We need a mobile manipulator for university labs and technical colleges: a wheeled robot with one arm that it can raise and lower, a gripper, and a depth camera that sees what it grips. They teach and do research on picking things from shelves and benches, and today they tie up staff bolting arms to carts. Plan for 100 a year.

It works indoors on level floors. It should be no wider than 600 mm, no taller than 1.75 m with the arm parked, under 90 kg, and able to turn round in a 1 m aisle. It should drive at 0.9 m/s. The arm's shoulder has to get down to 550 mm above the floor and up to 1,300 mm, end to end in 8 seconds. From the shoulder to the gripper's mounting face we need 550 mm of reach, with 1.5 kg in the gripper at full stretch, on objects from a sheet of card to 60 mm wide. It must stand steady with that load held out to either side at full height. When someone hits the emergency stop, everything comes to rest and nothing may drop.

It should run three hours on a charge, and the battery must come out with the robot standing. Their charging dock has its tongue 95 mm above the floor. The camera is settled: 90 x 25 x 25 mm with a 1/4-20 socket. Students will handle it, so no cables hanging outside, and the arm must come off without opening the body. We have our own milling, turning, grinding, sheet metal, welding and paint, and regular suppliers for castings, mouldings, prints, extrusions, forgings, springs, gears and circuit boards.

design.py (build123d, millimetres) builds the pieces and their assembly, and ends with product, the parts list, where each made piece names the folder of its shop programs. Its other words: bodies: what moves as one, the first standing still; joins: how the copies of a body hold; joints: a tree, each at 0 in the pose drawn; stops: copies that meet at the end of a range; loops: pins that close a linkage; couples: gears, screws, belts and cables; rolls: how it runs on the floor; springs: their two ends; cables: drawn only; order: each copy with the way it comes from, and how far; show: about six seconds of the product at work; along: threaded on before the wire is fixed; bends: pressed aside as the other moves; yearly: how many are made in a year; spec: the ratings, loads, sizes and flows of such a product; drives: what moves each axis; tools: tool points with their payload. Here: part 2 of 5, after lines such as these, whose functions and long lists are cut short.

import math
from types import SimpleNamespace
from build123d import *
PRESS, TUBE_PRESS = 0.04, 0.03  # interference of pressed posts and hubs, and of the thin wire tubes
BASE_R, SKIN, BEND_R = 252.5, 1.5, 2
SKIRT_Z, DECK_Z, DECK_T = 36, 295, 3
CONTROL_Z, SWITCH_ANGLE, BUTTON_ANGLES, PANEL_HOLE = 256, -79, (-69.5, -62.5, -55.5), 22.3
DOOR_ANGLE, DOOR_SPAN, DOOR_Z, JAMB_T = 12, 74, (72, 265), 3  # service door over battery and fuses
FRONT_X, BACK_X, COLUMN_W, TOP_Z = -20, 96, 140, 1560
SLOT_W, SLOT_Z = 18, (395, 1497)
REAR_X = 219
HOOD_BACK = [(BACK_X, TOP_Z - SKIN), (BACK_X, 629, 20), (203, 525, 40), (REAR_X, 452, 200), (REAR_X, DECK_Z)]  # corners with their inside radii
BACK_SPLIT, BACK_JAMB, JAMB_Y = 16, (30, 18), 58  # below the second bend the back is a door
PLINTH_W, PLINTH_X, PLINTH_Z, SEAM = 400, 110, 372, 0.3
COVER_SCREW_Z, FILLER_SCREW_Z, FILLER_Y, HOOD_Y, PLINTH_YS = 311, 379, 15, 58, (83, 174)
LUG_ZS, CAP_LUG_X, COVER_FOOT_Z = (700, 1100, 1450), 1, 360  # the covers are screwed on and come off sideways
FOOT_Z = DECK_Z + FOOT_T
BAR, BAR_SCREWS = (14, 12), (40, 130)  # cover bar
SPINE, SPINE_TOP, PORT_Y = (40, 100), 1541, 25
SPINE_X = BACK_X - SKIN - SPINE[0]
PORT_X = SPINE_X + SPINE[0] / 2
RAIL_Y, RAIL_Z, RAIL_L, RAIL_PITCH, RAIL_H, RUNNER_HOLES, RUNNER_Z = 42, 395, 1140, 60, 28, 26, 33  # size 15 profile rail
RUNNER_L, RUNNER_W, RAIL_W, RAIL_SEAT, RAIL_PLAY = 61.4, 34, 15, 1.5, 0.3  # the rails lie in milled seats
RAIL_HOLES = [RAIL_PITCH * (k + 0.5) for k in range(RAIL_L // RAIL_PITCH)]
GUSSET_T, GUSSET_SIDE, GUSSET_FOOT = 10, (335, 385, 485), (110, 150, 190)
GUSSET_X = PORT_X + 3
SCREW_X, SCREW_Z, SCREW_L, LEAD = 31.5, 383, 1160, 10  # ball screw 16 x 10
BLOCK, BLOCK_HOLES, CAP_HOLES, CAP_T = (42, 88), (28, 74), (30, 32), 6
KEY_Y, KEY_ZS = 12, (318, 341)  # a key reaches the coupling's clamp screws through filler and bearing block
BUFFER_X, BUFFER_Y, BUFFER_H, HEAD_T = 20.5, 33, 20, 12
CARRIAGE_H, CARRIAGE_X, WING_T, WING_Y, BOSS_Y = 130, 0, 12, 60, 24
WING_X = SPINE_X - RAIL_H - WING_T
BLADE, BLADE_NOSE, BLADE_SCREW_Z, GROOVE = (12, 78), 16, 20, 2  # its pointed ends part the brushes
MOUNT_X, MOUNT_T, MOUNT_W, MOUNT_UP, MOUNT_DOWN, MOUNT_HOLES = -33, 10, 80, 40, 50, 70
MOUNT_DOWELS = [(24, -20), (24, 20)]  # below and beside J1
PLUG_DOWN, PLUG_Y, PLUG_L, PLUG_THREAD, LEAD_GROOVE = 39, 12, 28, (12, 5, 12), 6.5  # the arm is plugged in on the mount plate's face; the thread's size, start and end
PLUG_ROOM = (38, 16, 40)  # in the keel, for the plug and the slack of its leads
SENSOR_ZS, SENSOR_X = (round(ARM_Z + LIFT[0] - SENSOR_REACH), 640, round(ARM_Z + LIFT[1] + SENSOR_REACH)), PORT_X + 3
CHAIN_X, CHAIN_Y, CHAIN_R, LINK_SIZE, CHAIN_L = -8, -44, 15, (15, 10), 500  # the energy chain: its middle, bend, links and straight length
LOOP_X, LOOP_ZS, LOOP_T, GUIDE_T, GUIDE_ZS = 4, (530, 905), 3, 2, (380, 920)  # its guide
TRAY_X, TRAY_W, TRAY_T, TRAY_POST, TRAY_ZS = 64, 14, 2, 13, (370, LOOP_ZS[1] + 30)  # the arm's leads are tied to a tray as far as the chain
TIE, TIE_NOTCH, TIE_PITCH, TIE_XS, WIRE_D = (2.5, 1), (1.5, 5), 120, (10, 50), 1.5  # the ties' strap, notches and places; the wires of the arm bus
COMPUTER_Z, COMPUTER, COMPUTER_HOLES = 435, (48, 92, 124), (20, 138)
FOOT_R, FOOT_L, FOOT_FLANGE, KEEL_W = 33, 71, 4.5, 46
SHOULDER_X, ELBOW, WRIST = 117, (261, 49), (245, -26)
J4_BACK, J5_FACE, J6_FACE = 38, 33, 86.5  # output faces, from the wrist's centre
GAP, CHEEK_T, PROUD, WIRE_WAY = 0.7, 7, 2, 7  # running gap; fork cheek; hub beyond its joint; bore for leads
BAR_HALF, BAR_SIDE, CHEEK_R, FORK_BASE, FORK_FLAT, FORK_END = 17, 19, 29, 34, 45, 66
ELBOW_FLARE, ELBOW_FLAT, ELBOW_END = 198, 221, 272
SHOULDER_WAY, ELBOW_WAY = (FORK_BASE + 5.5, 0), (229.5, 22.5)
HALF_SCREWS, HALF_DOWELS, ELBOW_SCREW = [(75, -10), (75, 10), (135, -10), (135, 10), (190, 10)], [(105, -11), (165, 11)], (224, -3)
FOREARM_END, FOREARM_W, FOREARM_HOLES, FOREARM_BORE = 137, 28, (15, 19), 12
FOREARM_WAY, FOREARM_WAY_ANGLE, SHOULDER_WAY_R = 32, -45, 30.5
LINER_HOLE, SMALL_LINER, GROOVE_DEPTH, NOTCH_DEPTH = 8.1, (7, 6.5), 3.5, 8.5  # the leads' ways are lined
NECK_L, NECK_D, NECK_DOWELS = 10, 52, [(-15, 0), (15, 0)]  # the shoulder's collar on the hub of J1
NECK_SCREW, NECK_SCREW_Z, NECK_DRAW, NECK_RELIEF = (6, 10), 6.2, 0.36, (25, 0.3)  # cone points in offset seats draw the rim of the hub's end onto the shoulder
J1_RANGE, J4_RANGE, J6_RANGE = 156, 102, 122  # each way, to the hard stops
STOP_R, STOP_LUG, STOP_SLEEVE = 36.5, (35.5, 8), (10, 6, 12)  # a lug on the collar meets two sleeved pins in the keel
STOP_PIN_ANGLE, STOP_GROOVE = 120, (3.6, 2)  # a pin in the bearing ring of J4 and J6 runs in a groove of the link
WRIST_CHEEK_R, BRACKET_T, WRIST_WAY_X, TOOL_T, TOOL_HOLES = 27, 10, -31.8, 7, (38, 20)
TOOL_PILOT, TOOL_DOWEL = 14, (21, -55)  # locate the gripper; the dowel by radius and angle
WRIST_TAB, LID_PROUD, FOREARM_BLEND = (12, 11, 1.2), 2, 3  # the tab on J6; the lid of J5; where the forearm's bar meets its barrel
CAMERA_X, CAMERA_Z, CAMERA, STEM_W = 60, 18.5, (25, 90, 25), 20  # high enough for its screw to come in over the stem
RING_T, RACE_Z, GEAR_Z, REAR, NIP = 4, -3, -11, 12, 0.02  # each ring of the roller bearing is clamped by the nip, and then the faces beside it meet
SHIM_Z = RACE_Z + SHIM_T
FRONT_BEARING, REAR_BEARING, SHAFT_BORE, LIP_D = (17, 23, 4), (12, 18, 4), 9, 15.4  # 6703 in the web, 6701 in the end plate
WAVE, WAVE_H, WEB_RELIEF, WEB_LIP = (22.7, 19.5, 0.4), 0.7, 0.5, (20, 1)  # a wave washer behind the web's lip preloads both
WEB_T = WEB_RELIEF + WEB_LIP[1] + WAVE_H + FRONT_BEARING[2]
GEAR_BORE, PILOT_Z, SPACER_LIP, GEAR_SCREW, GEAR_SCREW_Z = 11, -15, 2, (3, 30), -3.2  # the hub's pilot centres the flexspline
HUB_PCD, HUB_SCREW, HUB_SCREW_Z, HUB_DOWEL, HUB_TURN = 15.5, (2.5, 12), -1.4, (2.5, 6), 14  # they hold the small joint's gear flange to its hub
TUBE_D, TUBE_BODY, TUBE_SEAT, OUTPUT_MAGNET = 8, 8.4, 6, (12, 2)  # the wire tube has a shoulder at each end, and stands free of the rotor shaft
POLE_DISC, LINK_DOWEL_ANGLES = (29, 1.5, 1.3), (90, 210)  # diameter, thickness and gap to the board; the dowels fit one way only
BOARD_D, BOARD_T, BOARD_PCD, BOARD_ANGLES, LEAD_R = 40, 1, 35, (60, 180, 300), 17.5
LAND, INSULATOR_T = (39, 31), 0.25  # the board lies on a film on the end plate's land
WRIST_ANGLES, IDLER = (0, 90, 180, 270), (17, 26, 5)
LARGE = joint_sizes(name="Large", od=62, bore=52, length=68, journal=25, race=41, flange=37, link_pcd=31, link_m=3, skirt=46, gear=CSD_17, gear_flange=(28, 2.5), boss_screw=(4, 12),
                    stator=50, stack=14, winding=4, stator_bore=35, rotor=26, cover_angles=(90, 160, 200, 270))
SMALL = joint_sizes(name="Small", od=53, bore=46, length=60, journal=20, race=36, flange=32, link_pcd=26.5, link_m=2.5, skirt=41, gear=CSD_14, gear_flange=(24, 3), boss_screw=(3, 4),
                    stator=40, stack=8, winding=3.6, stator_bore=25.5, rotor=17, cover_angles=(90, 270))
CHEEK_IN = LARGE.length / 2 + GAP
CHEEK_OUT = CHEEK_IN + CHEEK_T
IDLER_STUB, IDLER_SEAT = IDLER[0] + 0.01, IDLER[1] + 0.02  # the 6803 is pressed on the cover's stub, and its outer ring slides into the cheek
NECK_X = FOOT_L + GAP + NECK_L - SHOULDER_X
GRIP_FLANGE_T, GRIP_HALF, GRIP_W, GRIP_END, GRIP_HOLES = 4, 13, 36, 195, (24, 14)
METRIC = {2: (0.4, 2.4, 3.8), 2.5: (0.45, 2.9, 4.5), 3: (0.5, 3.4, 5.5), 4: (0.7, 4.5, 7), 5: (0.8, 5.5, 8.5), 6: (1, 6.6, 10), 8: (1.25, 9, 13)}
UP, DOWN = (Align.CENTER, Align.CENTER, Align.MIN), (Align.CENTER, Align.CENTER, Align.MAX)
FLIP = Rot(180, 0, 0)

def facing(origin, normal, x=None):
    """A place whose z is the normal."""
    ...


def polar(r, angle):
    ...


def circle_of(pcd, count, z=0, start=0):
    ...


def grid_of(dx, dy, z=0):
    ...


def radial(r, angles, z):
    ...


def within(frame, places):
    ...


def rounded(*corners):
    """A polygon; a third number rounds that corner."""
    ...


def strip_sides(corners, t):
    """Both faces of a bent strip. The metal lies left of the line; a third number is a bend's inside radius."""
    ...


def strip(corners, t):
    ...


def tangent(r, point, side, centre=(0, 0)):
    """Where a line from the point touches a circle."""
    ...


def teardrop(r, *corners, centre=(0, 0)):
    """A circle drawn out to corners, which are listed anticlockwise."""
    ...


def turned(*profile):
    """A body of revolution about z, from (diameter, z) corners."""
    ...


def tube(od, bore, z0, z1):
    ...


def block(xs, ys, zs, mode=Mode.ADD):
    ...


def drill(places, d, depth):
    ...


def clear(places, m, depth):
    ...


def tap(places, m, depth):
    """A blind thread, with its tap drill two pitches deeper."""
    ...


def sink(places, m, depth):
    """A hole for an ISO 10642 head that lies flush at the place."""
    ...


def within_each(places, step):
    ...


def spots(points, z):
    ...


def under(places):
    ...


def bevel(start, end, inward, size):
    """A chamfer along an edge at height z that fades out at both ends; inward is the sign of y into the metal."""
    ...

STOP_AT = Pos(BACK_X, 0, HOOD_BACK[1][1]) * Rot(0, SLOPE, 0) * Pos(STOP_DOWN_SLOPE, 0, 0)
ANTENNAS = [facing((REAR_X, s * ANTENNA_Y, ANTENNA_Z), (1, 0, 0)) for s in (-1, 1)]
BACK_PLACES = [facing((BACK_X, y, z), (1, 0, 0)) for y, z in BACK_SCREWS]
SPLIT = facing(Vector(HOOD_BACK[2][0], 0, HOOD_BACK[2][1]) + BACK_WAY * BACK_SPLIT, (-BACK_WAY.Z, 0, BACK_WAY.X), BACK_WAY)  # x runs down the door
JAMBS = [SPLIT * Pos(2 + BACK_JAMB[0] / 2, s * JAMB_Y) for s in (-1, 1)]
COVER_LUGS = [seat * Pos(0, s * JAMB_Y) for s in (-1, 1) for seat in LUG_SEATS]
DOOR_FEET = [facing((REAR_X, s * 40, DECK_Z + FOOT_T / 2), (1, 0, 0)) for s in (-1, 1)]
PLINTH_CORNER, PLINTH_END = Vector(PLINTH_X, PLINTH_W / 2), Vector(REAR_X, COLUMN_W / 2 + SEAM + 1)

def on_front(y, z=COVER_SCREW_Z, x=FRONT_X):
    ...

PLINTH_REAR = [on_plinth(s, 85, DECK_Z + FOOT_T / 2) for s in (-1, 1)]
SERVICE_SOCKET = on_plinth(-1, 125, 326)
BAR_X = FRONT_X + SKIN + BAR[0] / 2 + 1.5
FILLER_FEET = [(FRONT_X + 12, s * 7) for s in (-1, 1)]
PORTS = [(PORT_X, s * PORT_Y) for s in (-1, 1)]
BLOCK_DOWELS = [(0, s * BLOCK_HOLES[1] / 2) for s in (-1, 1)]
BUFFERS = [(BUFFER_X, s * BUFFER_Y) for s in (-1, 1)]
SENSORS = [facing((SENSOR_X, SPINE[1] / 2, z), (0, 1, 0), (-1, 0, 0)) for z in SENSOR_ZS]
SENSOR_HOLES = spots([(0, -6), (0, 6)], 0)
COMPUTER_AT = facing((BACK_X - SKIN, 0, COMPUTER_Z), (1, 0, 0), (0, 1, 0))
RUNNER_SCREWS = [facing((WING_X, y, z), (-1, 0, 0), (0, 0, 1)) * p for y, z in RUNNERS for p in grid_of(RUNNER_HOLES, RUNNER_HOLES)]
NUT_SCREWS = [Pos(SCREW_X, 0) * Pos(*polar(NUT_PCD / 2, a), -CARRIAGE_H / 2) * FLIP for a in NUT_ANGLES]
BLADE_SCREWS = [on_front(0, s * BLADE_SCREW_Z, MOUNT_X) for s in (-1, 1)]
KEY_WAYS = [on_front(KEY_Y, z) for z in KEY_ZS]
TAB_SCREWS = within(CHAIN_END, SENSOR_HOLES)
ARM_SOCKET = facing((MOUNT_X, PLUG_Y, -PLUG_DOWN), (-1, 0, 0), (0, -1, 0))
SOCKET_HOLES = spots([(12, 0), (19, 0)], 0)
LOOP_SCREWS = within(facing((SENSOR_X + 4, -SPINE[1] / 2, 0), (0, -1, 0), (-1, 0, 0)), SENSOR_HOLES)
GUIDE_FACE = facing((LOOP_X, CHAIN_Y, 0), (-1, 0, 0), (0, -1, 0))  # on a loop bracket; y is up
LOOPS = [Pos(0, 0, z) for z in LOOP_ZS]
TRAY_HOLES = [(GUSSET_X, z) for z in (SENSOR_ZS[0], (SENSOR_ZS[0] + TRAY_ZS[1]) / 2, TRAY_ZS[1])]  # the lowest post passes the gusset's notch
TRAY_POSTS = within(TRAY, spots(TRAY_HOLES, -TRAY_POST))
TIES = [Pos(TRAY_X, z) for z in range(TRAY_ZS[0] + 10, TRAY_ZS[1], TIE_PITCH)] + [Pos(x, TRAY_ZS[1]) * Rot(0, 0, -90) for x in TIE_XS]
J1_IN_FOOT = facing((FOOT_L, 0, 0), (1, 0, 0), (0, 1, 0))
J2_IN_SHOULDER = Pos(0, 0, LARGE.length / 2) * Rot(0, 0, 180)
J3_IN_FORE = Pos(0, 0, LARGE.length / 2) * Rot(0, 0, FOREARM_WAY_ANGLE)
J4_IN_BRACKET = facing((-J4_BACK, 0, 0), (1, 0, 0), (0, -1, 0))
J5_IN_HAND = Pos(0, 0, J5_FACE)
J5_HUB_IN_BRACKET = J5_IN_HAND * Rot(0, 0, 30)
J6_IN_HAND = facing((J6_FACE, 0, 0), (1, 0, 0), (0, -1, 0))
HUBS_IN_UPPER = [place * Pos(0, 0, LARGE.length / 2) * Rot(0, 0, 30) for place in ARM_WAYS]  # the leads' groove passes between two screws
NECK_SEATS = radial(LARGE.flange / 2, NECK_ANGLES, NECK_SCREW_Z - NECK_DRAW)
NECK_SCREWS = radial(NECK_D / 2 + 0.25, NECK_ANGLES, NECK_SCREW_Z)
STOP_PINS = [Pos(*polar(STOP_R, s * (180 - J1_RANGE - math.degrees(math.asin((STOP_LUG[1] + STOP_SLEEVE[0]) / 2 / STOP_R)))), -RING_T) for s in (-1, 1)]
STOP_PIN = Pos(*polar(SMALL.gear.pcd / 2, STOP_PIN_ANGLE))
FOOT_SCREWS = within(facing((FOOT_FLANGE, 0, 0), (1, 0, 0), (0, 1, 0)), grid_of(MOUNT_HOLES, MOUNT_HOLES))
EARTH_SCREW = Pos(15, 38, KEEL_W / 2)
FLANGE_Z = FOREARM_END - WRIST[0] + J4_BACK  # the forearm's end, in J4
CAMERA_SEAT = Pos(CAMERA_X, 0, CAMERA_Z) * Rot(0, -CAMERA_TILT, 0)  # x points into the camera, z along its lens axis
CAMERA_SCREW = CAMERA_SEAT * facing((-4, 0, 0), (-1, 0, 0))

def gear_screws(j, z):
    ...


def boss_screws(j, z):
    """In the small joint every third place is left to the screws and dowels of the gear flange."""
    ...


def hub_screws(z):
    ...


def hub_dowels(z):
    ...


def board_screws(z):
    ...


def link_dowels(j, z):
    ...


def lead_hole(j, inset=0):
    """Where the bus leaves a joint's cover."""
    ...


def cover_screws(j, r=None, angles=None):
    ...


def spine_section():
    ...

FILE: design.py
def make_spine():
    length, home = SPINE_TOP - FOOT_Z, Pos(-PORT_X, 0, -FOOT_Z)
    with BuildPart() as spine:
        extrude(spine_section(), amount=length)
        for side, play in ((1, 0), (-1, RAIL_PLAY)):  # the right rail lies against its shoulder; the left one is set parallel by the carriage
            block((-SPINE[0], -SPINE[0] / 2), (side * (RAIL_Y - RAIL_W / 2 - play), side * SPINE[1]), (0, length), Mode.SUBTRACT)
        drill(within(home, spots(PORTS, SPINE_TOP) + under(spots(PORTS, FOOT_Z))), 8, 24)
        tap(within(home, [on_front(s * RAIL_Y, RAIL_Z + z, SPINE_X) for s in (-1, 1) for z in RAIL_HOLES]), 4, 8)
        drill(within(home, [facing((GUSSET_X, s * SPINE[1] / 2, z), (0, s, 0)) for s in (-1, 1) for z in GUSSET_SIDE]), 6, 7)
        drill(within(home, [p * q for p in SENSORS for q in SENSOR_HOLES] + [p * q for p in LOOPS for q in LOOP_SCREWS] + TRAY_POSTS + within_each(BACK_PLACES, Pos(0, 0, -SKIN))), 3, 7)
        drill(within(home * COMPUTER_AT, grid_of(*COMPUTER_HOLES)), 4, 7)
    return spine.part


def make_gusset():
    with BuildPart() as gusset:
        with BuildSketch():
            add(rounded((SPINE_X + 8, 0), (203, 0), (203, 40, 10), (BACK_X, 200, 10), (SPINE_X + 8, 200, 5)))
            add(rounded((104, 30, 12), (180, 30, 12), (104, 145, 10)), mode=Mode.SUBTRACT)
            with Locations((SPINE_X + 8, SENSOR_ZS[0] - FOOT_Z)):  # the lower end switch
                RectangleRounded(52, 24, 3, mode=Mode.SUBTRACT)
        extrude(amount=GUSSET_T)
        clear(spots([(GUSSET_X, z - FOOT_Z) for z in GUSSET_SIDE], GUSSET_T), 6, GUSSET_T)
        tap([facing((x, 0, GUSSET_T / 2), (0, -1, 0)) for x in GUSSET_FOOT], 6, 14)
    return gusset.part


def make_bearing_block():
    seat = SCREW_Z - FOOT_Z - 16
    h = seat + 15.7  # the two bearings stand proud, so that the cap clamps them
    with BuildPart() as housing:
        with BuildSketch():
            RectangleRounded(*BLOCK, 4)
        extrude(amount=h)
        add(turned((0, 0), (36, 0), (36, seat - 5), (24, seat - 5), (24, seat), (28, seat), (28, h - 0.5), (29, h), (0, h)), mode=Mode.SUBTRACT)
        drill([on_front(KEY_Y, z - FOOT_Z, -BLOCK[0] / 2) for z in KEY_ZS], 6.6, 14)
        tap(under(grid_of(*BLOCK_HOLES)), 6, 14)
        drill(under(spots(BLOCK_DOWELS, 0)), 5.98, 10)
        tap(grid_of(*CAP_HOLES, h), 4, 10)
    return housing.part


def make_bearing_cap():
    with BuildPart() as cap:
        with BuildSketch():
            RectangleRounded(*BLOCK, 4)
        extrude(amount=CAP_T)
        drill([Pos(0, 0, CAP_T)], 24, CAP_T)
        sink(grid_of(*CAP_HOLES, CAP_T), 4, CAP_T)
        drill(within(Pos(-SCREW_X, 0), spots(BUFFERS, CAP_T)), 4, CAP_T)
    return cap.part


def make_head_plate():
    with BuildPart() as plate:
        with BuildSketch():
            add(rounded((10, -44, 6), (BACK_X - 3, -44, 3), (BACK_X - 3, 44, 3), (10, 44, 6)))
        extrude(amount=HEAD_T)
        add(Pos(SCREW_X, 0) * turned((0, 0), (27, 0), (26, 0.5), (26, HEAD_T), (0, HEAD_T)), mode=Mode.SUBTRACT)  # the bearing floats here
        clear(spots(PORTS, HEAD_T), 8, HEAD_T)  # tightened where the screw finds its place, with the carriage at the top
        drill(spots(BUFFERS, HEAD_T), 4, HEAD_T)
    return plate.part


def make_carriage():
    h = CARRIAGE_H / 2
    with BuildPart() as carriage:
        block((CARRIAGE_X, SPINE_X - 3), (-BOSS_Y, BOSS_Y), (-h, h))
        block((WING_X, WING_X + WING_T), (-WING_Y, WING_Y), (-h, h))
        block((WING_X + WING_T, WING_X + WING_T + 3), (BOSS_Y, RAIL_Y - RUNNER_W / 2), (-h, h))  # shoulder for the right runners
        block((CARRIAGE_X, CARRIAGE_X + GROOVE), (-BLADE[0] / 2 - 0.02, BLADE[0] / 2 + 0.02), (-h, h), Mode.SUBTRACT)
        block((CARRIAGE_X, WING_X), (-BOSS_Y, BOSS_Y), (-6, 6), Mode.SUBTRACT)  # way for the arm's leads
        add(Pos(SCREW_X, 0) * turned((0, -h), (29.5, -h), (28.5, 0.5 - h), (28.5, 48 - h), (20, 48 - h), (20, h), (0, h)), mode=Mode.SUBTRACT)  # the nut is set true in this play
        tap(NUT_SCREWS, 5, 12)
        clear(RUNNER_SCREWS, 4, WING_T)
        tap(within(Pos(CARRIAGE_X + GROOVE - MOUNT_X, 0), BLADE_SCREWS), 6, 12)
        tap(TAB_SCREWS, 3, 6)
    return carriage.part


def blade_section():
    y, z = BLADE[0] / 2, BLADE[1] / 2
    return rounded((0, -z, 1), (y, BLADE_NOSE - z, 10), (y, z - BLADE_NOSE, 10), (0, z, 1), (-y, z - BLADE_NOSE, 10), (-y, BLADE_NOSE - z, 10))


def make_blade():
    start, end = MOUNT_X + MOUNT_T - GROOVE, CARRIAGE_X + GROOVE
    with BuildPart() as blade:
        with BuildSketch(Plane.YZ.offset(start)):
            add(blade_section())
        extrude(amount=end - start)
        clear(BLADE_SCREWS, 6, end - MOUNT_X)
        drill([on_front(0, 0, start)], LINER_HOLE, end - start)
    return blade.part


def make_mount_plate():
    back = MOUNT_X + MOUNT_T
    with BuildPart() as plate:
        block((MOUNT_X, back), (-MOUNT_W / 2, MOUNT_W / 2), (-MOUNT_DOWN, MOUNT_UP))
        fillet(plate.edges().filter_by(Axis.X), 3)
        block((back - GROOVE, back), (-BLADE[0] / 2 - 0.02, BLADE[0] / 2 + 0.02), (-MOUNT_DOWN, MOUNT_UP), Mode.SUBTRACT)
        sink(BLADE_SCREWS, 6, MOUNT_T)
        face = on_front(0, 0, MOUNT_X)
        drill([face], 20, 3)
        drill([face], 10, MOUNT_T)
        with BuildSketch(Plane.YZ.offset(MOUNT_X)):  # the leads run round the blade's screw to the arm's socket
            with BuildLine() as run:
                FilletPolyline((0, 0), (PLUG_Y, 0), (PLUG_Y, -PLUG_DOWN), radius=5)
            SlotArc(run.wire(), WIRE_WAY)
        extrude(amount=LEAD_GROOVE, mode=Mode.SUBTRACT)
        tap(within(ARM_SOCKET, SOCKET_HOLES), 3, 5)
        drill([on_front(y * MOUNT_HOLES / 2, z * MOUNT_HOLES / 2, MOUNT_X) for y in (-1, 1) for z in (-1, 1)], 5, MOUNT_T)
        drill([on_front(y, -down, MOUNT_X) for down, y in MOUNT_DOWELS], 3.98, MOUNT_T)
    return plate.part


def make_chain_guide():
    """Keeps the energy chain in front of the carriage's path and away from the screw."""
    with BuildPart() as guide:  # y is the height
        with BuildSketch():
            with Locations((6.5, sum(GUIDE_ZS) / 2)):
                RectangleRounded(31, GUIDE_ZS[1] - GUIDE_ZS[0], 3)
        extrude(amount=GUIDE_T)
        clear([Pos(0, z, GUIDE_T) * p for z in LOOP_ZS for p in SENSOR_HOLES], 3, GUIDE_T)
    return guide.part


def make_loop_bracket():
    """Reaches round the carriage's path, to hold the chain's guide and fixed end."""
    y, side = -WING_Y - 6, -SPINE[1] / 2 - LOOP_T
    with BuildPart() as bracket:
        with BuildSketch():
            add(strip([(LOOP_X, CHAIN_Y + 8), (LOOP_X, y, LOOP_T), (52, y, LOOP_T), (69, side, LOOP_T), (BACK_X - 4, side)], LOOP_T))
        extrude(amount=12, both=True)
        clear(within(Pos(0, -LOOP_T), LOOP_SCREWS), 3, LOOP_T)
        drill(within(GUIDE_FACE, SENSOR_HOLES), 3, LOOP_T)
    return bracket.part


def make_lead_tray():
    """The arm's leads lie on its outer face, so that it stands between them and the carriage."""
    low, high = TRAY_ZS
    with BuildPart() as tray:  # y is the height
        with BuildSketch():
            with Locations((TRAY_X, low)):
                RectangleRounded(TRAY_W, high - low, 2, align=(Align.CENTER, Align.MIN))
            for (x, z), start in zip(TRAY_HOLES, (TRAY_X, TRAY_X, LOOP_X)):  # two ears, and the arm across the carriage's track
                with Locations((start, z)):
                    RectangleRounded(x + 6 - start, TRAY_W, 2, align=(Align.MIN, Align.CENTER))
            with Locations(*[tie * Pos(s * TRAY_W / 2, 0) for tie in TIES for s in (-1, 1)]):
                Rectangle(2 * TIE_NOTCH[0], TIE_NOTCH[1], mode=Mode.SUBTRACT)
        extrude(amount=TRAY_T)
        clear(spots(TRAY_HOLES, TRAY_T), 3, TRAY_T)
    return tray.part


def make_cover_bar():
    x = FRONT_X + SKIN
    with BuildPart() as bar:
        block((x, x + BAR[0]), (26, 185), (-BAR[1] / 2, BAR[1] / 2))
        drill([on_front(y, 0, x) for y in (HOOD_Y, *PLINTH_YS)], 3, BAR[0])
        clear(spots([(BAR_X, y) for y in BAR_SCREWS], BAR[1] / 2), 4, BAR[1])
    return bar.part


def make_slot_filler():
    x = FRONT_X + SKIN
    with BuildPart() as filler:
        block((x, x + 16), (-22, 22), (FOOT_Z, SLOT_Z[0]))
        block((FRONT_X, x + 3), (SEAM - SLOT_W / 2, SLOT_W / 2 - SEAM), (DECK_Z + SEAM, SLOT_Z[0]))
        drill([on_front(s * FILLER_Y, z, x) for s in (-1, 1) for z in (COVER_SCREW_Z, FILLER_SCREW_Z)], 3, 16)
        tap(under(spots(FILLER_FEET, FOOT_Z)), 3, 8)
        drill(within_each(KEY_WAYS, Pos(0, 0, -SKIN)), 5.5, 16)
    return filler.part


def make_right_column_cover():
    y, top = COLUMN_W / 2, TOP_Z - SKIN
    back = strip_sides(HOOD_BACK[::-1], SKIN)[0]
    with BuildPart() as cover:
        with BuildSketch(Plane.XY.offset(DECK_Z)):
            add(strip([(REAR_X, y), (FRONT_X, y, BEND_R), (FRONT_X, 0)], SKIN))
        extrude(amount=top - DECK_Z)
        with BuildSketch(Plane.XZ):
            add(rounded((FRONT_X - 1, top), (FRONT_X - 1, COVER_FOOT_Z), (205, COVER_FOOT_Z, 5), (205, 322), (REAR_X, 322), *back[1:]))
        extrude(amount=COLUMN_W, both=True, mode=Mode.INTERSECT)
        block((FRONT_X, FRONT_X + SKIN), (0, y - BEND_R - SKIN - 0.5), (DECK_Z, COVER_FOOT_Z))  # the front runs on flat, down to the deck
        block((FRONT_X, FRONT_X + SKIN), (0, y), (DECK_Z, COVER_FOOT_Z - SKIN))
        block((FRONT_X, FRONT_X + SKIN), (0, SLOT_W / 2), (DECK_Z, SLOT_Z[1]), Mode.SUBTRACT)
        clear([on_front(FILLER_Y), on_front(HOOD_Y), on_front(FILLER_Y, FILLER_SCREW_Z)], 3, SKIN)
    return cover.part


def make_left_column_cover():
    with BuildPart() as cover:
        add(mirror(make_right_column_cover(), Plane.XZ, mode=Mode.PRIVATE))
    return cover.part


def below_split(along):
    p = (SPLIT * Pos(along, 0)).position
    return p.X, p.Z


def make_column_back():
    with BuildPart() as back:
        with BuildSketch(Plane.XZ):
            add(strip([below_split(0), *HOOD_BACK[2::-1]], SKIN))
        extrude(amount=COLUMN_W / 2 - SKIN, both=True)
        drill([STOP_AT], PANEL_HOLE, SKIN)
        clear(BACK_PLACES + [p for p in COVER_LUGS if p.position.Z < TOP_Z], 3, SKIN)
    return back.part


def make_column_door():
    """Opens on the main computer, the router and the stop button's contacts."""
    with BuildPart() as door:
        with BuildSketch(Plane.XZ):
            add(strip([(REAR_X, DECK_Z + SEAM), HOOD_BACK[3], below_split(1)], SKIN))
        extrude(amount=COLUMN_W / 2 - SKIN - 0.7, both=True)
        drill(ANTENNAS, 6.5, SKIN)  # SMA bulkhead
        clear(JAMBS + DOOR_FEET, 3, SKIN)
    return door.part


def make_door_jamb():
    edge = COLUMN_W / 2 - SKIN - JAMB_Y
    with BuildPart() as jamb:
        block((-BACK_JAMB[0] / 2, BACK_JAMB[0] / 2), (edge - BACK_JAMB[1], edge), (0, JAMB_T))
        drill([Pos(0, 0, JAMB_T)], 3, JAMB_T)
    return jamb.part


def make_column_cap():
    y, r = COLUMN_W / 2, BEND_R + SKIN
    with BuildPart() as cap:
        with BuildSketch():
            add(rounded((FRONT_X, -y, r), (BACK_X, -y), (BACK_X, y), (FRONT_X, y, r)))
        extrude(amount=SKIN)
        clear(spots([(CAP_LUG_X, s * JAMB_Y) for s in (-1, 1)], SKIN), 3, SKIN)
    return cap.part


def plinth_line():
    return [(REAR_X, PLINTH_END.Y), (PLINTH_X, PLINTH_W / 2, BEND_R), (FRONT_X, PLINTH_W / 2, BEND_R), (FRONT_X, COLUMN_W / 2 + SEAM)]


def make_right_plinth_wall():
    with BuildPart() as wall:
        with BuildSketch(Plane.XY.offset(DECK_Z)):
            add(strip(plinth_line(), SKIN))
        extrude(amount=PLINTH_Z - SKIN - DECK_Z)
        clear([on_front(y) for y in PLINTH_YS] + PLINTH_REAR[1:], 3, SKIN)
    return wall.part


def make_left_plinth_wall():
    with BuildPart() as wall:
        add(mirror(make_right_plinth_wall(), Plane.XZ, mode=Mode.PRIVATE))
        drill([SERVICE_SOCKET], 16.3, SKIN)
    return wall.part


def make_plinth_top():
    with BuildPart() as top:
        with BuildSketch():
            add(rounded(*strip_sides(plinth_line(), SKIN)[0], (REAR_X - 1, COLUMN_W / 2 + SEAM)))
        extrude(amount=SKIN)
    return top.part


# ---------------------------------------------------------------- joints
def joint_seats(j, back=0):
    """The room that a housing gives its joint: reducer in front, a web with the rotor's bearing, stator and electronics behind."""
    relief, web, end, seat = j.web - WEB_RELIEF, j.web - WEB_T, -j.length - back, FRONT_BEARING[1]
    floor = relief - WEB_LIP[1]
    return turned((0, -RING_T), (j.gear.od + 0.6, -RING_T), (j.gear.od, -RING_T - 0.3), (j.gear.od, j.web), (j.gear.room, j.web), (j.gear.room, relief), (WEB_LIP[0], relief),
                  (WEB_LIP[0], floor), (seat, floor), (seat, web + 0.3), (seat + 0.6, web), (j.stator - 2.6, web), (j.stator - 2.6, j.stack_top), (j.stator, j.stack_top),
                  (j.stator, j.plate), (j.bore, j.plate), (j.bore, end + 0.5), (j.bore + 1, end), (0, end))


def house(j, place, screws, back=0):
    m, length = GEAR_SCREW
    add(place * joint_seats(j, back), mode=Mode.SUBTRACT)
    tap(within(place, gear_screws(j, j.web)), m, j.web - GEAR_SCREW_Z + length + 0.8)
    sink(within(place, screws), 2.5, 8)


def hub_seat(j, place, thick):
    """A link's pilot, screw circle and dowel holes on an output hub, and a way for the leads."""
    drill([place * Pos(0, 0, GAP) * FLIP], j.flange, PROUD - GAP)
    sink(within(place, circle_of(j.link_pcd, 6, GAP + thick)), j.link_m, thick)
    drill(within(place, link_dowels(j, GAP + thick)), 3.02, thick)
    drill([place * Pos(0, 0, GAP + thick)], TOOL_PILOT, thick)


def stop_groove(place, travel):
    """The bearing ring's pin meets its ends after this travel each way."""
    r, (width, depth) = SMALL.gear.pcd / 2, STOP_GROOVE
    half = travel - math.degrees((width - 3) / 2 / r)
    with BuildSketch() as groove:
        SlotArc(CenterArc((0, 0), r, STOP_PIN_ANGLE - half, 2 * half), width)
    return place * Pos(0, 0, GAP) * extrude(groove.sketch, amount=depth, dir=(0, 0, 1), mode=Mode.PRIVATE)


def bearing_ring(j):
    """Its screws clamp the outer race, the gear spacer and the circular spline on the housing's web."""
    spigot, head, end, m = j.gear.od - 0.02, 0.25 - RING_T, GEAR_Z + NIP, GEAR_SCREW[0]
    with BuildPart() as ring:
        add(turned((j.flange + 1, 0), (j.od - 1, 0), (j.od, -0.5), (j.od, head), (spigot, head), (spigot, end + 0.4), (spigot - 0.8, end),
                   (j.race + 0.6, end), (j.race, end + 0.3), (j.race, SHIM_Z), (j.flange + 1, SHIM_Z)))
        clear(gear_screws(j, 0), m, -GEAR_Z)
        drill(gear_screws(j, 0), METRIC[m][2] + 0.3, -GEAR_SCREW_Z)
    return ring.part


def gear_spacer(j):
    """Stands round the flexspline's cup; its lip backs the outer race."""
    d, lip = j.gear.od - 0.2, GEAR_Z - SPACER_LIP
    with BuildPart() as spacer:
        add(turned((j.flange, GEAR_Z), (d - 0.6, GEAR_Z), (d, GEAR_Z - 0.3), (d, j.spline + 0.3), (d - 0.6, j.spline), (j.gear.room, j.spline), (j.gear.room, lip), (j.flange, lip)))
        clear(gear_screws(j, GEAR_Z), GEAR_SCREW[0], GEAR_Z - j.spline)
    return spacer.part


def gear_flange(j):
    """Clamps the inner race on the hub, and carries the flexspline's boss."""
    d = j.gear_flange[0]
    return turned((GEAR_BORE + 0.6, GEAR_Z), (d - 0.4, GEAR_Z), (d, GEAR_Z - 0.2), (d, j.face + 0.2), (d - 0.4, j.face), (GEAR_BORE, j.face), (GEAR_BORE, GEAR_Z - 0.3))


def hub_blank(j, top):
    pilot, end, nose, bore = j.flange - 0.03, GEAR_Z + NIP, GEAR_BORE - 0.02, TUBE_D - TUBE_PRESS
    return turned((bore, top), (pilot - 0.6, top), (pilot, top - 0.3), (pilot, RACE_Z + 0.5), (j.journal + 2.5, RACE_Z + 0.5), (j.journal + 2.5, SHIM_Z),
                  (j.journal, SHIM_Z), (j.journal, end + 0.3), (j.journal - 0.6, end), (nose, end), (nose, PILOT_Z + 0.3), (nose - 0.6, PILOT_Z), (bore, PILOT_Z))


def hub_body(j, top):
    end = GEAR_Z + NIP
    with BuildPart() as hub:
        add(hub_blank(j, top))
        if j is LARGE:
            tap(under(boss_screws(j, end)), j.boss_screw[0], 9)
        else:
            clear(hub_screws(top), HUB_SCREW[0], top - GEAR_Z)
            drill(hub_screws(top), METRIC[HUB_SCREW[0]][2] + 0.3, top - HUB_SCREW_Z)
            drill(under(hub_dowels(end)), HUB_DOWEL[0] - 0.02, 4)
    return hub.part


def output_hub(j):
    with BuildPart() as hub:
        add(hub_body(j, PROUD))
        drill(circle_of(j.link_pcd, 6, PROUD), j.link_m, PROUD - RACE_Z - 0.5)
        drill(link_dowels(j, PROUD), 2.98, PROUD - RACE_Z - 0.5)  # the dowels carry the torque
    return hub.part


def rotor_shaft(j):
    """The wave generator, bored H7, is pressed on its nose, up to the shoulder; the motor's rotor is bonded."""
    tip, web, rear, end = j.web + j.gear.cam_width, j.web - WEB_T, j.rear + REAR_BEARING[2], j.board + POLE_DISC[2]
    nose, front, seat, tail = j.gear.cam_bore + PRESS, FRONT_BEARING[0], j.rotor - 0.04, REAR_BEARING[0]
    with BuildPart() as shaft:
        add(turned((SHAFT_BORE, tip), (nose - 0.6, tip), (nose, tip - 0.3), (nose, j.web), (front - 0.6, j.web), (front, j.web - 0.3), (front, web),
                   (front + 1.8, web), (front + 1.8, j.stack_top), (seat, j.stack_top), (seat, j.stack_end + 0.4), (seat - 0.8, j.stack_end),
                   (tail + 2, j.stack_end), (tail + 2, rear), (tail, rear), (tail, end + 0.3), (tail - 0.6, end), (SHAFT_BORE, end)))
        add(tube(j.rotor + 1.8, SHAFT_BORE, j.stack_top, j.stack_top + 1.5))  # the rotor's collar
    return shaft.part

def end_plate(j):
    z, d, land = j.plate, j.bore + 0.07, j.board + INSULATOR_T  # pressed in
    seat, top = REAR_BEARING[1], j.rear + REAR_BEARING[2]
    with BuildPart() as plate:
        add(turned((seat + 0.6, top), (23, top), (23, z), (d - 0.6, z), (d, z - 0.3), (d, z - 2), (LAND[0], z - 2), (LAND[0], land), (LAND[1], land), (LAND[1], z - 1.3),
                   (LIP_D, z - 1.3), (LIP_D, j.rear), (seat, j.rear), (seat, top - 0.3)))
        drill(board_screws(z), 2, z - land)  # the board's screws, or a puller's
        drill([Pos(LEAD_R, 0, z)], 5, z - land)  # motor leads
    return plate.part


def tube_outside(j):
    tip, shoulder = PILOT_Z + TUBE_SEAT, j.tail + OUTPUT_MAGNET[1]
    return [(TUBE_D, j.tail), (TUBE_D, shoulder), (TUBE_BODY, shoulder), (TUBE_BODY, PILOT_Z), (TUBE_D, PILOT_Z), (TUBE_D, tip - 0.6), (TUBE_D - 0.3, tip)]


def wire_tube(j):
    """It is pressed into the hub from behind, and driven out that way with its magnet."""
    return turned((WIRE_WAY, j.tail), *tube_outside(j), (WIRE_WAY, PILOT_Z + TUBE_SEAT))


def skirt(j, end):
    """The spigot that enters a housing from behind and backs its end plate."""
    d = j.bore - 0.04
    return [(j.skirt, end), (j.skirt, j.plate - 2), (d - 0.8, j.plate - 2), (d, j.plate - 2.4), (d, end)]


def joint_cover(j, lid):
    with BuildPart() as cover:
        add(turned(*skirt(j, 1.5 - j.length)[:-1], (j.bore - 0.04, -j.length), *lid))
        drill(radial(j.bore / 2, j.cover_angles, j.radial), 2.5, 4)
        drill([lead_hole(j)], SMALL_LINER[0] + 0.1, 4)
    return cover.part


def make_large_bearing_ring():
    return bearing_ring(LARGE)


def make_small_bearing_ring():
    with BuildPart() as ring:
        add(bearing_ring(SMALL))
        drill([STOP_PIN], 2.98, 6.5)
    return ring.part


def make_large_gear_spacer():
    return gear_spacer(LARGE)


def make_small_gear_spacer():
    return gear_spacer(SMALL)


def make_large_gear_flange():
    with BuildPart() as flange:
        add(gear_flange(LARGE))
        clear(boss_screws(LARGE, GEAR_Z), LARGE.boss_screw[0], LARGE.gear_flange[1])
    return flange.part


def make_small_gear_flange():
    t = SMALL.gear_flange[1]
    with BuildPart() as flange:
        add(gear_flange(SMALL))
        drill(boss_screws(SMALL, GEAR_Z), SMALL.boss_screw[0], t)
        drill(hub_screws(GEAR_Z), HUB_SCREW[0], t)
        drill(hub_dowels(GEAR_Z), HUB_DOWEL[0] + 0.02, t)
    return flange.part


def make_large_output_hub():
    return output_hub(LARGE)


def make_small_output_hub():
    return output_hub(SMALL)


def make_large_rotor_shaft():
    return rotor_shaft(LARGE)


def make_small_rotor_shaft():
    return rotor_shaft(SMALL)


def make_large_end_plate():
    return end_plate(LARGE)


def make_small_end_plate():
    return end_plate(SMALL)


def make_large_wire_tube():
    return wire_tube(LARGE)


def make_small_wire_tube():
    return wire_tube(SMALL)


def make_large_cover():
    """Its hollow stub carries the fork's far cheek."""
    z = -LARGE.length
    end = z - GAP - IDLER[2]
    return joint_cover(LARGE, [(19.5, z), (19.5, z - GAP), (IDLER_STUB, z - GAP), (IDLER_STUB, end + 0.3), (IDLER_STUB - 0.6, end), (14, end), (14, z + 1.5)])


def make_small_cover():
    z = -SMALL.length
    return joint_cover(SMALL, [(SMALL.bore - 2 * LID_PROUD, z - LID_PROUD), (0, z - LID_PROUD), (0, z + 1.5)])


def board_blank(bore, t):
    with BuildPart() as board:
        with BuildSketch():
            Circle(BOARD_D / 2)
            Circle(bore / 2, mode=Mode.SUBTRACT)
            with Locations((BOARD_D / 2, 0)):  # motor leads
                SlotOverall(2 * (BOARD_D / 2 - LEAD_R) + 3, 4.5, mode=Mode.SUBTRACT)
        extrude(amount=t)
        drill(board_screws(t), 2.2, t)
    return board.part


def make_driver_board():
    return board_blank(13, BOARD_T)


def make_board_insulator():
    """Overlaps the end plate's land on both sides."""
    return board_blank(LAND[1] - 1, INSULATOR_T)


# ---------------------------------------------------------------- arm
def make_arm_foot():
    end_on = Plane.YZ  # sketch x is the link's y
    with BuildPart() as foot:
        with BuildSketch(end_on):
            with Locations(((MOUNT_DOWN - MOUNT_UP) / 2, 0)):
                RectangleRounded(MOUNT_UP + MOUNT_DOWN, MOUNT_W, 3)
        extrude(amount=FOOT_FLANGE)
        with BuildSketch(end_on) as barrel:
            Circle(FOOT_R)
            add(rounded((0, -KEEL_W / 2), (MOUNT_DOWN, -KEEL_W / 2, 6), (MOUNT_DOWN, KEEL_W / 2, 6), (0, KEEL_W / 2)))
            fillet([v for v in barrel.vertices() if abs(math.hypot(v.X, v.Y) - FOOT_R) < 0.01 and v.X > 0], 10)
        extrude(amount=FOOT_L - RING_T)
        house(LARGE, J1_IN_FOOT, cover_screws(LARGE, FOOT_R), FOOT_L - LARGE.length)
        clear(FOOT_SCREWS, 5, FOOT_FLANGE)
        with BuildSketch(end_on):
            with Locations((PLUG_DOWN, (PLUG_ROOM[0] - PLUG_ROOM[1]) / 2 - PLUG_Y)):
                SlotOverall(*PLUG_ROOM[:2], rotation=90)
        extrude(amount=PLUG_ROOM[2], mode=Mode.SUBTRACT)
        block((0, FOOT_L - LARGE.length + NOTCH_DEPTH), (0, PLUG_DOWN), (-WIRE_WAY / 2, WIRE_WAY / 2), Mode.SUBTRACT)  # the leads' way from the joint to their plug
        drill([facing((0, y, z), (-1, 0, 0)) for y, z in MOUNT_DOWELS], 4.02, 7)
        drill(within(J1_IN_FOOT, STOP_PINS), 5.98, 13)
        drill([EARTH_SCREW], 4, 8)  # a spare earthing point
    return foot.part


def make_shoulder_hub():
    """The output hub of J1 reaches right into the shoulder's collar, where eight cone points clamp it endwise."""
    top = GAP + NECK_L
    with BuildPart() as hub:
        add(hub_body(LARGE, top))
        sink(NECK_SEATS, 3, 4)
        drill([Pos(0, 0, top)], *NECK_RELIEF)
        drill(spots(NECK_DOWELS, top), 3.98, 8)
    return hub.part


def lead_channel(place, r, depth):
    """Beside a joint's bore: a way along it, and a notch into its electronics' room."""
    back = place * Pos(0, 0, -LARGE.length) * FLIP
    drill([back * Pos(r, 0)], LINER_HOLE, depth)
    with Locations(back * Pos(r - 4, 0)):
        Box(8, WIRE_WAY, NOTCH_DEPTH, align=DOWN, mode=Mode.SUBTRACT)


def make_shoulder():
    half, top = LARGE.length / 2, (NECK_X, -NECK_D / 2 - 0.5)
    j1 = Pos(-SHOULDER_X, 0) * J1_IN_FOOT
    with BuildPart() as shoulder:
        with BuildSketch(Plane.XY.offset(-half)):
            add(teardrop(LARGE.od / 2, (NECK_X, -top[1]), top))
        extrude(amount=LARGE.length - RING_T)
        with BuildSketch(Plane(j1 * Pos(0, 0, GAP))):  # the collar and its stop lug
            Circle(NECK_D / 2)
            Rectangle(*STOP_LUG, align=(Align.MAX, Align.CENTER))
        extrude(amount=NECK_L)
        with BuildSketch():  # a blend backs the stop lug
            add(rounded((NECK_X - 1, 0), (NECK_X - 1, -STOP_LUG[0]), (NECK_X, -STOP_LUG[0]), (*top, 6.5), tangent(LARGE.od / 2, top, 1), (0, 0)))
        extrude(amount=STOP_LUG[1] / 2, both=True)
        add(j1 * turned((0, GAP), (LARGE.flange + 0.8, GAP), (LARGE.flange, GAP + 0.4), (LARGE.flange, GAP + NECK_L), (0, GAP + NECK_L)), mode=Mode.SUBTRACT)
        drill(within(j1, NECK_SCREWS), *NECK_SCREW)
        drill(within(j1, under(spots(NECK_DOWELS, GAP + NECK_L))), 4.02, 7)
        house(LARGE, J2_IN_SHOULDER, cover_screws(LARGE))
        lead_channel(J2_IN_SHOULDER, SHOULDER_WAY_R, half - 6)
        with BuildSketch(Plane(facing((NECK_X, 0, -4), (-1, 0, 0), (0, 0, 1)))):
            SlotOverall(20, WIRE_WAY + 1)
        extrude(amount=NECK_X + SHOULDER_WAY_R - WIRE_WAY / 2, mode=Mode.SUBTRACT)
    return shoulder.part


def shoulder_cheek(inset=0):
    return teardrop(CHEEK_R - inset, (FORK_FLAT - inset / 2, inset - BAR_HALF, inset), (FORK_FLAT - inset / 2, BAR_HALF - inset, inset))


def elbow_cheek(inset=0):
    y = BAR_HALF + inset / 2
    return teardrop(CHEEK_R - inset, (ELBOW_FLAT + inset / 2, y, inset), (ELBOW_END - inset, y, inset), centre=ELBOW)


def upper_arm_half():
    """From the parting at z = 0 outward: a hollow bar that flares to a cheek at each end."""
    heel = [(228, -BAR_HALF, 15), (ELBOW_END, 9, 6), (ELBOW_END, BAR_HALF)]
    with BuildPart() as half:
        with BuildSketch():  # the web
            add(rounded((FORK_BASE, -BAR_HALF), *heel, (ELBOW_END, 24), (240, 45), (205, BAR_HALF, 20), (FORK_BASE, BAR_HALF)))
            with Locations(ELBOW):
                Circle(FORK_BASE, mode=Mode.SUBTRACT)
        extrude(amount=CHEEK_IN)
        with BuildSketch(Plane.XY.offset(CHEEK_IN)):  # the web and both cheeks
            add(teardrop(CHEEK_R, (FORK_BASE, -BAR_HALF), (FORK_BASE, BAR_HALF)))
            add(rounded((FORK_BASE, -BAR_HALF), *heel, (ELBOW_END, 24), (240, 45), (205, BAR_HALF, 20), (FORK_BASE, BAR_HALF)))
            add(elbow_cheek())
        extrude(amount=CHEEK_T)
        with BuildSketch(Plane.XY.offset(BAR_SIDE)):  # the waist between the flares
            Polygon((FORK_END, -60), (300, -60), (300, 3 - BAR_HALF), (ELBOW_FLARE, 3 - BAR_HALF), (ELBOW_FLARE, 60), (FORK_END, 60), align=None)
        with BuildSketch(Plane.XY.offset(CHEEK_OUT)):
            Polygon((FORK_FLAT, -60), (300, -60), (300, BAR_HALF), (ELBOW_FLAT, BAR_HALF), (ELBOW_FLAT, 60), (FORK_FLAT, 60), align=None)
        loft(ruled=True, mode=Mode.SUBTRACT)
        for side in (-1, 1):
            add(bevel((FORK_END + 2, side * BAR_HALF, BAR_SIDE), (ELBOW_FLARE - 2, side * BAR_HALF, BAR_SIDE), -side, 2.5), mode=Mode.SUBTRACT)
        with BuildSketch() as room:
            add(rounded((FORK_BASE + 1.4, -13.5, 4), (216, -13.5, 4), (216, 3.5, 4), (238, 3.5, 4), (238, 20, 4), (229, 29, 4), (207, 13.5, 6), (FORK_BASE + 1.4, 13.5, 4)))
            for x, y in HALF_SCREWS + HALF_DOWELS:  # bosses
                add(rounded((x - 13, 1.8 * y), (x, math.copysign(abs(y) - 9.5, y), 5.5), (x + 13, 1.8 * y)), mode=Mode.SUBTRACT)
            fillet([v for v in room.vertices() if abs(abs(v.Y) - 13.5) < 0.01 and 50 < v.X < 202], 4)
        extrude(amount=BAR_SIDE - 4, mode=Mode.SUBTRACT)
    return half.part


def make_left_upper_arm():
    """The driven half, screwed and dowelled to the hubs of shoulder and elbow. It carries the leads from one hub to the other."""
    with BuildPart() as half:
        add(upper_arm_half())
        for place, way in zip(HUBS_IN_UPPER, (SHOULDER_WAY, ELBOW_WAY)):
            hub_seat(LARGE, place, CHEEK_T)
            drill(spots([way], CHEEK_OUT), LINER_HOLE, CHEEK_OUT - 10)
            with BuildSketch(Plane.XY.offset(CHEEK_OUT)):
                SlotCenterPoint(((way[0] + place.position.X) / 2, (way[1] + place.position.Y) / 2), way, WIRE_WAY)
            extrude(amount=-GROOVE_DEPTH, mode=Mode.SUBTRACT)
        tap(under(spots(HALF_SCREWS, 0)), 3, 10)
        drill(under(spots(HALF_DOWELS, 0)), 2.98, 6)
        clear(under(spots([ELBOW_SCREW], 0)), 3, CHEEK_OUT)
        drill(spots([ELBOW_SCREW], CHEEK_OUT), 6, CHEEK_OUT - 12)
    return half.part


def make_right_upper_arm():
    """The idling half."""
    with BuildPart() as half:
        add(mirror(upper_arm_half(), Plane.XY, mode=Mode.PRIVATE))
        for centre in ((0, 0), ELBOW):
            seat = -CHEEK_IN - IDLER[2]
            add(Pos(*centre) * turned((0, -CHEEK_IN), (IDLER_SEAT + 0.6, -CHEEK_IN), (IDLER_SEAT, -CHEEK_IN - 0.3), (IDLER_SEAT, seat), (23, seat), (23, -CHEEK_OUT), (0, -CHEEK_OUT)), mode=Mode.SUBTRACT)
        clear(spots(HALF_SCREWS, 0), 3, BAR_SIDE)
        drill(under(spots(HALF_SCREWS, -BAR_SIDE)), 6, BAR_SIDE - 8)
        drill(spots(HALF_DOWELS, 0), 3.02, 7)
        tap(spots([ELBOW_SCREW], 0), 3, 10)
    return half.part


def cap(outline, centre, disc, dimple=None):
    """A shallow lid with a raised disc, hollow for the leads."""
    with BuildPart() as lid:
        extrude(outline, amount=2.6)
        add(Pos(*centre) * turned((0, 0), (disc, 0), (disc, 2.6), (disc - 1.6, 4), (disc - 5, 4), (disc - 6, 3.4), (0, 3.4)))
        extrude(offset(outline, -2.2, kind=Kind.INTERSECTION, mode=Mode.PRIVATE), amount=1.4, mode=Mode.SUBTRACT)
        drill([Pos(*centre) * FLIP], disc - 9, 2.2)
        if dimple:
            add(Pos(*dimple) * turned((0, 3), (5, 3), (5, 3.8), (4, 4.2), (0, 4.2)))
    return lid.part


def make_shoulder_cap():
    return cap(shoulder_cheek(2.5), (0, 0), 46, (0, 0))


def make_left_elbow_cap():
    return cap(elbow_cheek(2.5), ELBOW, 44)


def make_right_elbow_cap():
    with BuildPart() as lid:
        add(mirror(make_left_elbow_cap(), Plane.XY, mode=Mode.PRIVATE))
    return lid.part


def make_wrist_cap():
    return cap(teardrop(WRIST_CHEEK_R - 2, (1 - J4_BACK, 12, 3), (1 - J4_BACK, -12, 3)), (0, 0), 40, (-12, -2))


def make_forearm():
    half, r, y = LARGE.length / 2, LARGE.od / 2, WRIST[1]
    knee, tip = (37, y - 15), 11.5
    way = polar(FOREARM_WAY, FOREARM_WAY_ANGLE)
    barrel = teardrop(r, (*polar(FOREARM_WAY + 11, FOREARM_WAY_ANGLE), 9))  # drawn out over the leads' way
    bar = rounded(tangent(r, knee, -1), (*knee, 30), (FOREARM_END, y - tip), (FOREARM_END, y + tip), (42, y + 16.5, 18), tangent(r, (42, y + 16.5), 1), (0, 0))
    with BuildPart() as forearm:
        for z, by in ((FOREARM_W / 2, FOREARM_BLEND), (FOREARM_W / 2 + FOREARM_BLEND + 1, -1)):  # the blend from bar to barrel
            with BuildSketch(Plane.XY.offset(z)):
                add(barrel)
                offset(amount=by)
        loft(ruled=True)
        extrude(bar, amount=half, both=True, mode=Mode.INTERSECT)
        mirror(about=Plane.XY)
        with BuildSketch(Plane.XY.offset(-half)):
            add(barrel)
        extrude(amount=LARGE.length - RING_T)
        extrude(bar, amount=FOREARM_W / 2, both=True)
        for z in (-FOREARM_W / 2, FOREARM_W / 2):
            add(bevel((43, y - 14.8, z), (FOREARM_END + 18, y - tip + 0.6, z), 1, 4), mode=Mode.SUBTRACT)
            add(bevel((55, y + 15.85, z), (FOREARM_END + 19, y + tip - 0.95, z), -1, 3), mode=Mode.SUBTRACT)
        house(LARGE, J3_IN_FORE, cover_screws(LARGE))
        lead_channel(J3_IN_FORE, FOREARM_WAY, half + 2)
        end = facing((FOREARM_END, y, 0), (1, 0, 0), (0, -1, 0))
        drill([end], FOREARM_BORE, FOREARM_END - way[0])
        drill([end], 16, 2)  # pilot for the wrist flange
        tap(within(end, grid_of(*FOREARM_HOLES)), 3, 9)
    return forearm.part


def make_wrist_flange():
    z = -SMALL.length
    with BuildPart() as flange:
        add(turned(*skirt(SMALL, z), (SMALL.od, z), (SMALL.od, z - 3.5), (35, FLANGE_Z), (15.96, FLANGE_Z), (15.96, FLANGE_Z - 1.5), (15.4, FLANGE_Z - 1.8), (FOREARM_BORE, FLANGE_Z - 1.8), (FOREARM_BORE, z)))
        sink(grid_of(*FOREARM_HOLES, z), 3, z - FLANGE_Z)
        drill(radial(SMALL.bore / 2, WRIST_ANGLES, SMALL.radial), 2.5, 4)
    return flange.part


def make_wrist_housing():
    with BuildPart() as housing:
        add(turned((0, -RING_T), (SMALL.od - 0.6, -RING_T), (SMALL.od, -RING_T - 0.3), (SMALL.od, 0.3 - SMALL.length), (SMALL.od - 0.6, -SMALL.length), (0, -SMALL.length)))
        house(SMALL, Pos(), cover_screws(SMALL, angles=WRIST_ANGLES))
    return housing.part


def make_wrist_lug():
    with BuildPart() as lug:
        with BuildSketch(Plane.XY.offset(SMALL.radial + 3.5)):
            add(rounded((20, -6), (SMALL.od / 2 + 6, -6, 2), (SMALL.od / 2 + 6, 6, 2), (20, 6)))
            Circle(SMALL.od / 2, mode=Mode.SUBTRACT)
        extrude(amount=11)
    return lug.part


def make_wrist_tab():
    (length, width, t), r = WRIST_TAB, SMALL.od / 2
    with BuildPart() as tab:
        with BuildSketch(Plane.YZ):
            SlotOverall(2 * length, width, rotation=90)
        extrude(amount=r + t)
        add(tube(2 * (r + t), 2 * r, 0, length), mode=Mode.INTERSECT)
        drill(radial(r + t, [0], length - width / 2), 4, t + 1)
    return tab.part


def make_wrist_bracket():
    back, face = GAP - J4_BACK, J5_FACE + GAP
    outer, r = face + CHEEK_T, SMALL.od / 2
    with BuildPart() as bracket:
        with BuildSketch(Plane.YZ.offset(back)):
            add(teardrop(r, (16, face), (-16, face)))
        extrude(amount=BRACKET_T)
        with BuildSketch(Plane.XY.offset(face)) as cheek:
            add(teardrop(WRIST_CHEEK_R, (back + BRACKET_T, 16), (back, 16), (back, -16), (back + BRACKET_T, -16)))
            with Locations(Rot(0, 0, -115) * Pos(WRIST_CHEEK_R, 0)):  # the ear on top
                RectangleRounded(16, 11, 3)
        extrude(amount=CHEEK_T)
        hub_seat(SMALL, J4_IN_BRACKET, BRACKET_T)
        hub_seat(SMALL, J5_HUB_IN_BRACKET, CHEEK_T)
        add(stop_groove(J4_IN_BRACKET, J4_RANGE), mode=Mode.SUBTRACT)
        drill([Pos(WRIST_WAY_X, 0, outer)], SMALL_LINER[0] + 0.1, outer)  # way for the leads, from hub to hub
        with BuildSketch(Plane.XY.offset(outer)):
            with Locations((WRIST_WAY_X / 2, 0)):
                SlotCenterToCenter(-WRIST_WAY_X, SMALL_LINER[1])
        extrude(amount=-GROOVE_DEPTH, mode=Mode.SUBTRACT)
    return bracket.part


def make_wrist_body():
    face, end = J6_FACE - SMALL.length, J5_FACE - SMALL.length
    j6 = J6_IN_HAND * Rot(0, 0, 45)
    with BuildPart() as body:
        with Locations((0, 0, end)):
            Cylinder(SMALL.od / 2 - 0.1, SMALL.length - RING_T, align=UP)
        with BuildSketch(Plane.YZ):  # the neck
            Circle(SMALL.od / 2 - 0.4)
        extrude(amount=face)
        add(j6 * turned(*skirt(SMALL, -SMALL.length)))
        drill(within(j6, radial(SMALL.bore / 2, WRIST_ANGLES, SMALL.radial)), 2.5, 4)
        house(SMALL, J5_IN_HAND, cover_screws(SMALL))
        with BuildSketch(Plane.YZ.offset(SMALL.bore / 2 - 0.7)):  # the leads go on to the last joint
            with Locations((0, -20)):
                RectangleRounded(7, 8.5, 2.5)
        extrude(amount=2 * REAR, mode=Mode.SUBTRACT)
    return body.part


def make_tool_plate():
    top = GAP + TOOL_T
    with BuildPart() as plate:
        with BuildSketch(Plane.XY.offset(GAP)) as outline:
            Circle(SMALL.od / 2)
            Rectangle(CAMERA_X, STEM_W, align=(Align.MIN, Align.CENTER))
            fillet([v for v in outline.vertices() if 5 < v.X < 30 and abs(v.Y) > 1], 6)
        extrude(amount=TOOL_T)
        tab = [(CAMERA_SEAT * Pos(x, 0, z)).position for x, z in ((0, -CAMERA[2] / 2), (0, 7), (-4, 7), (-4, -11))]
        with BuildSketch(Plane.XZ):  # the camera's leaning tab
            Polygon((tab[0].X, GAP), *[(p.X, p.Z) for p in tab], (CAMERA_X - 4, GAP), align=None)
        extrude(amount=STEM_W / 2, both=True)
        hub_seat(SMALL, Rot(0, 0, 30), TOOL_T)
        add(stop_groove(Rot(0, 0, 45), J6_RANGE), mode=Mode.SUBTRACT)
        drill(spots([polar(*TOOL_DOWEL)], top), 2.98, TOOL_T)
        drill(grid_of(*TOOL_HOLES, top), 3, TOOL_T)
        drill([CAMERA_SCREW], 6.6, 4)  # 1/4-20 camera screw
        block((48, CAMERA_X + 5), (-2, 2), (0, 11.3), Mode.SUBTRACT)  # here the camera's lead rises to its socket
        for x0, x1, z in ((0, 22, top), (20, CAMERA_X, GAP)):  # the camera's lead: under the gripper, then behind the stem
            with BuildSketch(Plane.XY.offset(z)):
                with Locations(((x0 + x1) / 2, 0)):
                    SlotCenterToCenter(x1 - x0, 4)
            extrude(amount=4, both=True, mode=Mode.SUBTRACT)
    return plate.part


# ---------------------------------------------------------------- gripper
def make_gripper_flange():
    pilot = TOOL_PILOT - 0.03
    with BuildPart() as flange:
        add(turned((10, -1.5), (pilot - 0.6, -1.5), (pilot, -1.2), (pilot, 0), (SMALL.od, 0), (SMALL.od, GRIP_FLANGE_T - 0.6), (SMALL.od - 1.2, GRIP_FLANGE_T), (10, GRIP_FLANGE_T)))
        drill(spots([polar(*TOOL_DOWEL)], GRIP_FLANGE_T), 3.02, GRIP_FLANGE_T)
        clear(grid_of(*TOOL_HOLES, GRIP_FLANGE_T), 3, GRIP_FLANGE_T)
        sink(under(grid_of(*GRIP_HOLES[::-1])), 3, GRIP_FLANGE_T)
    return flange.part
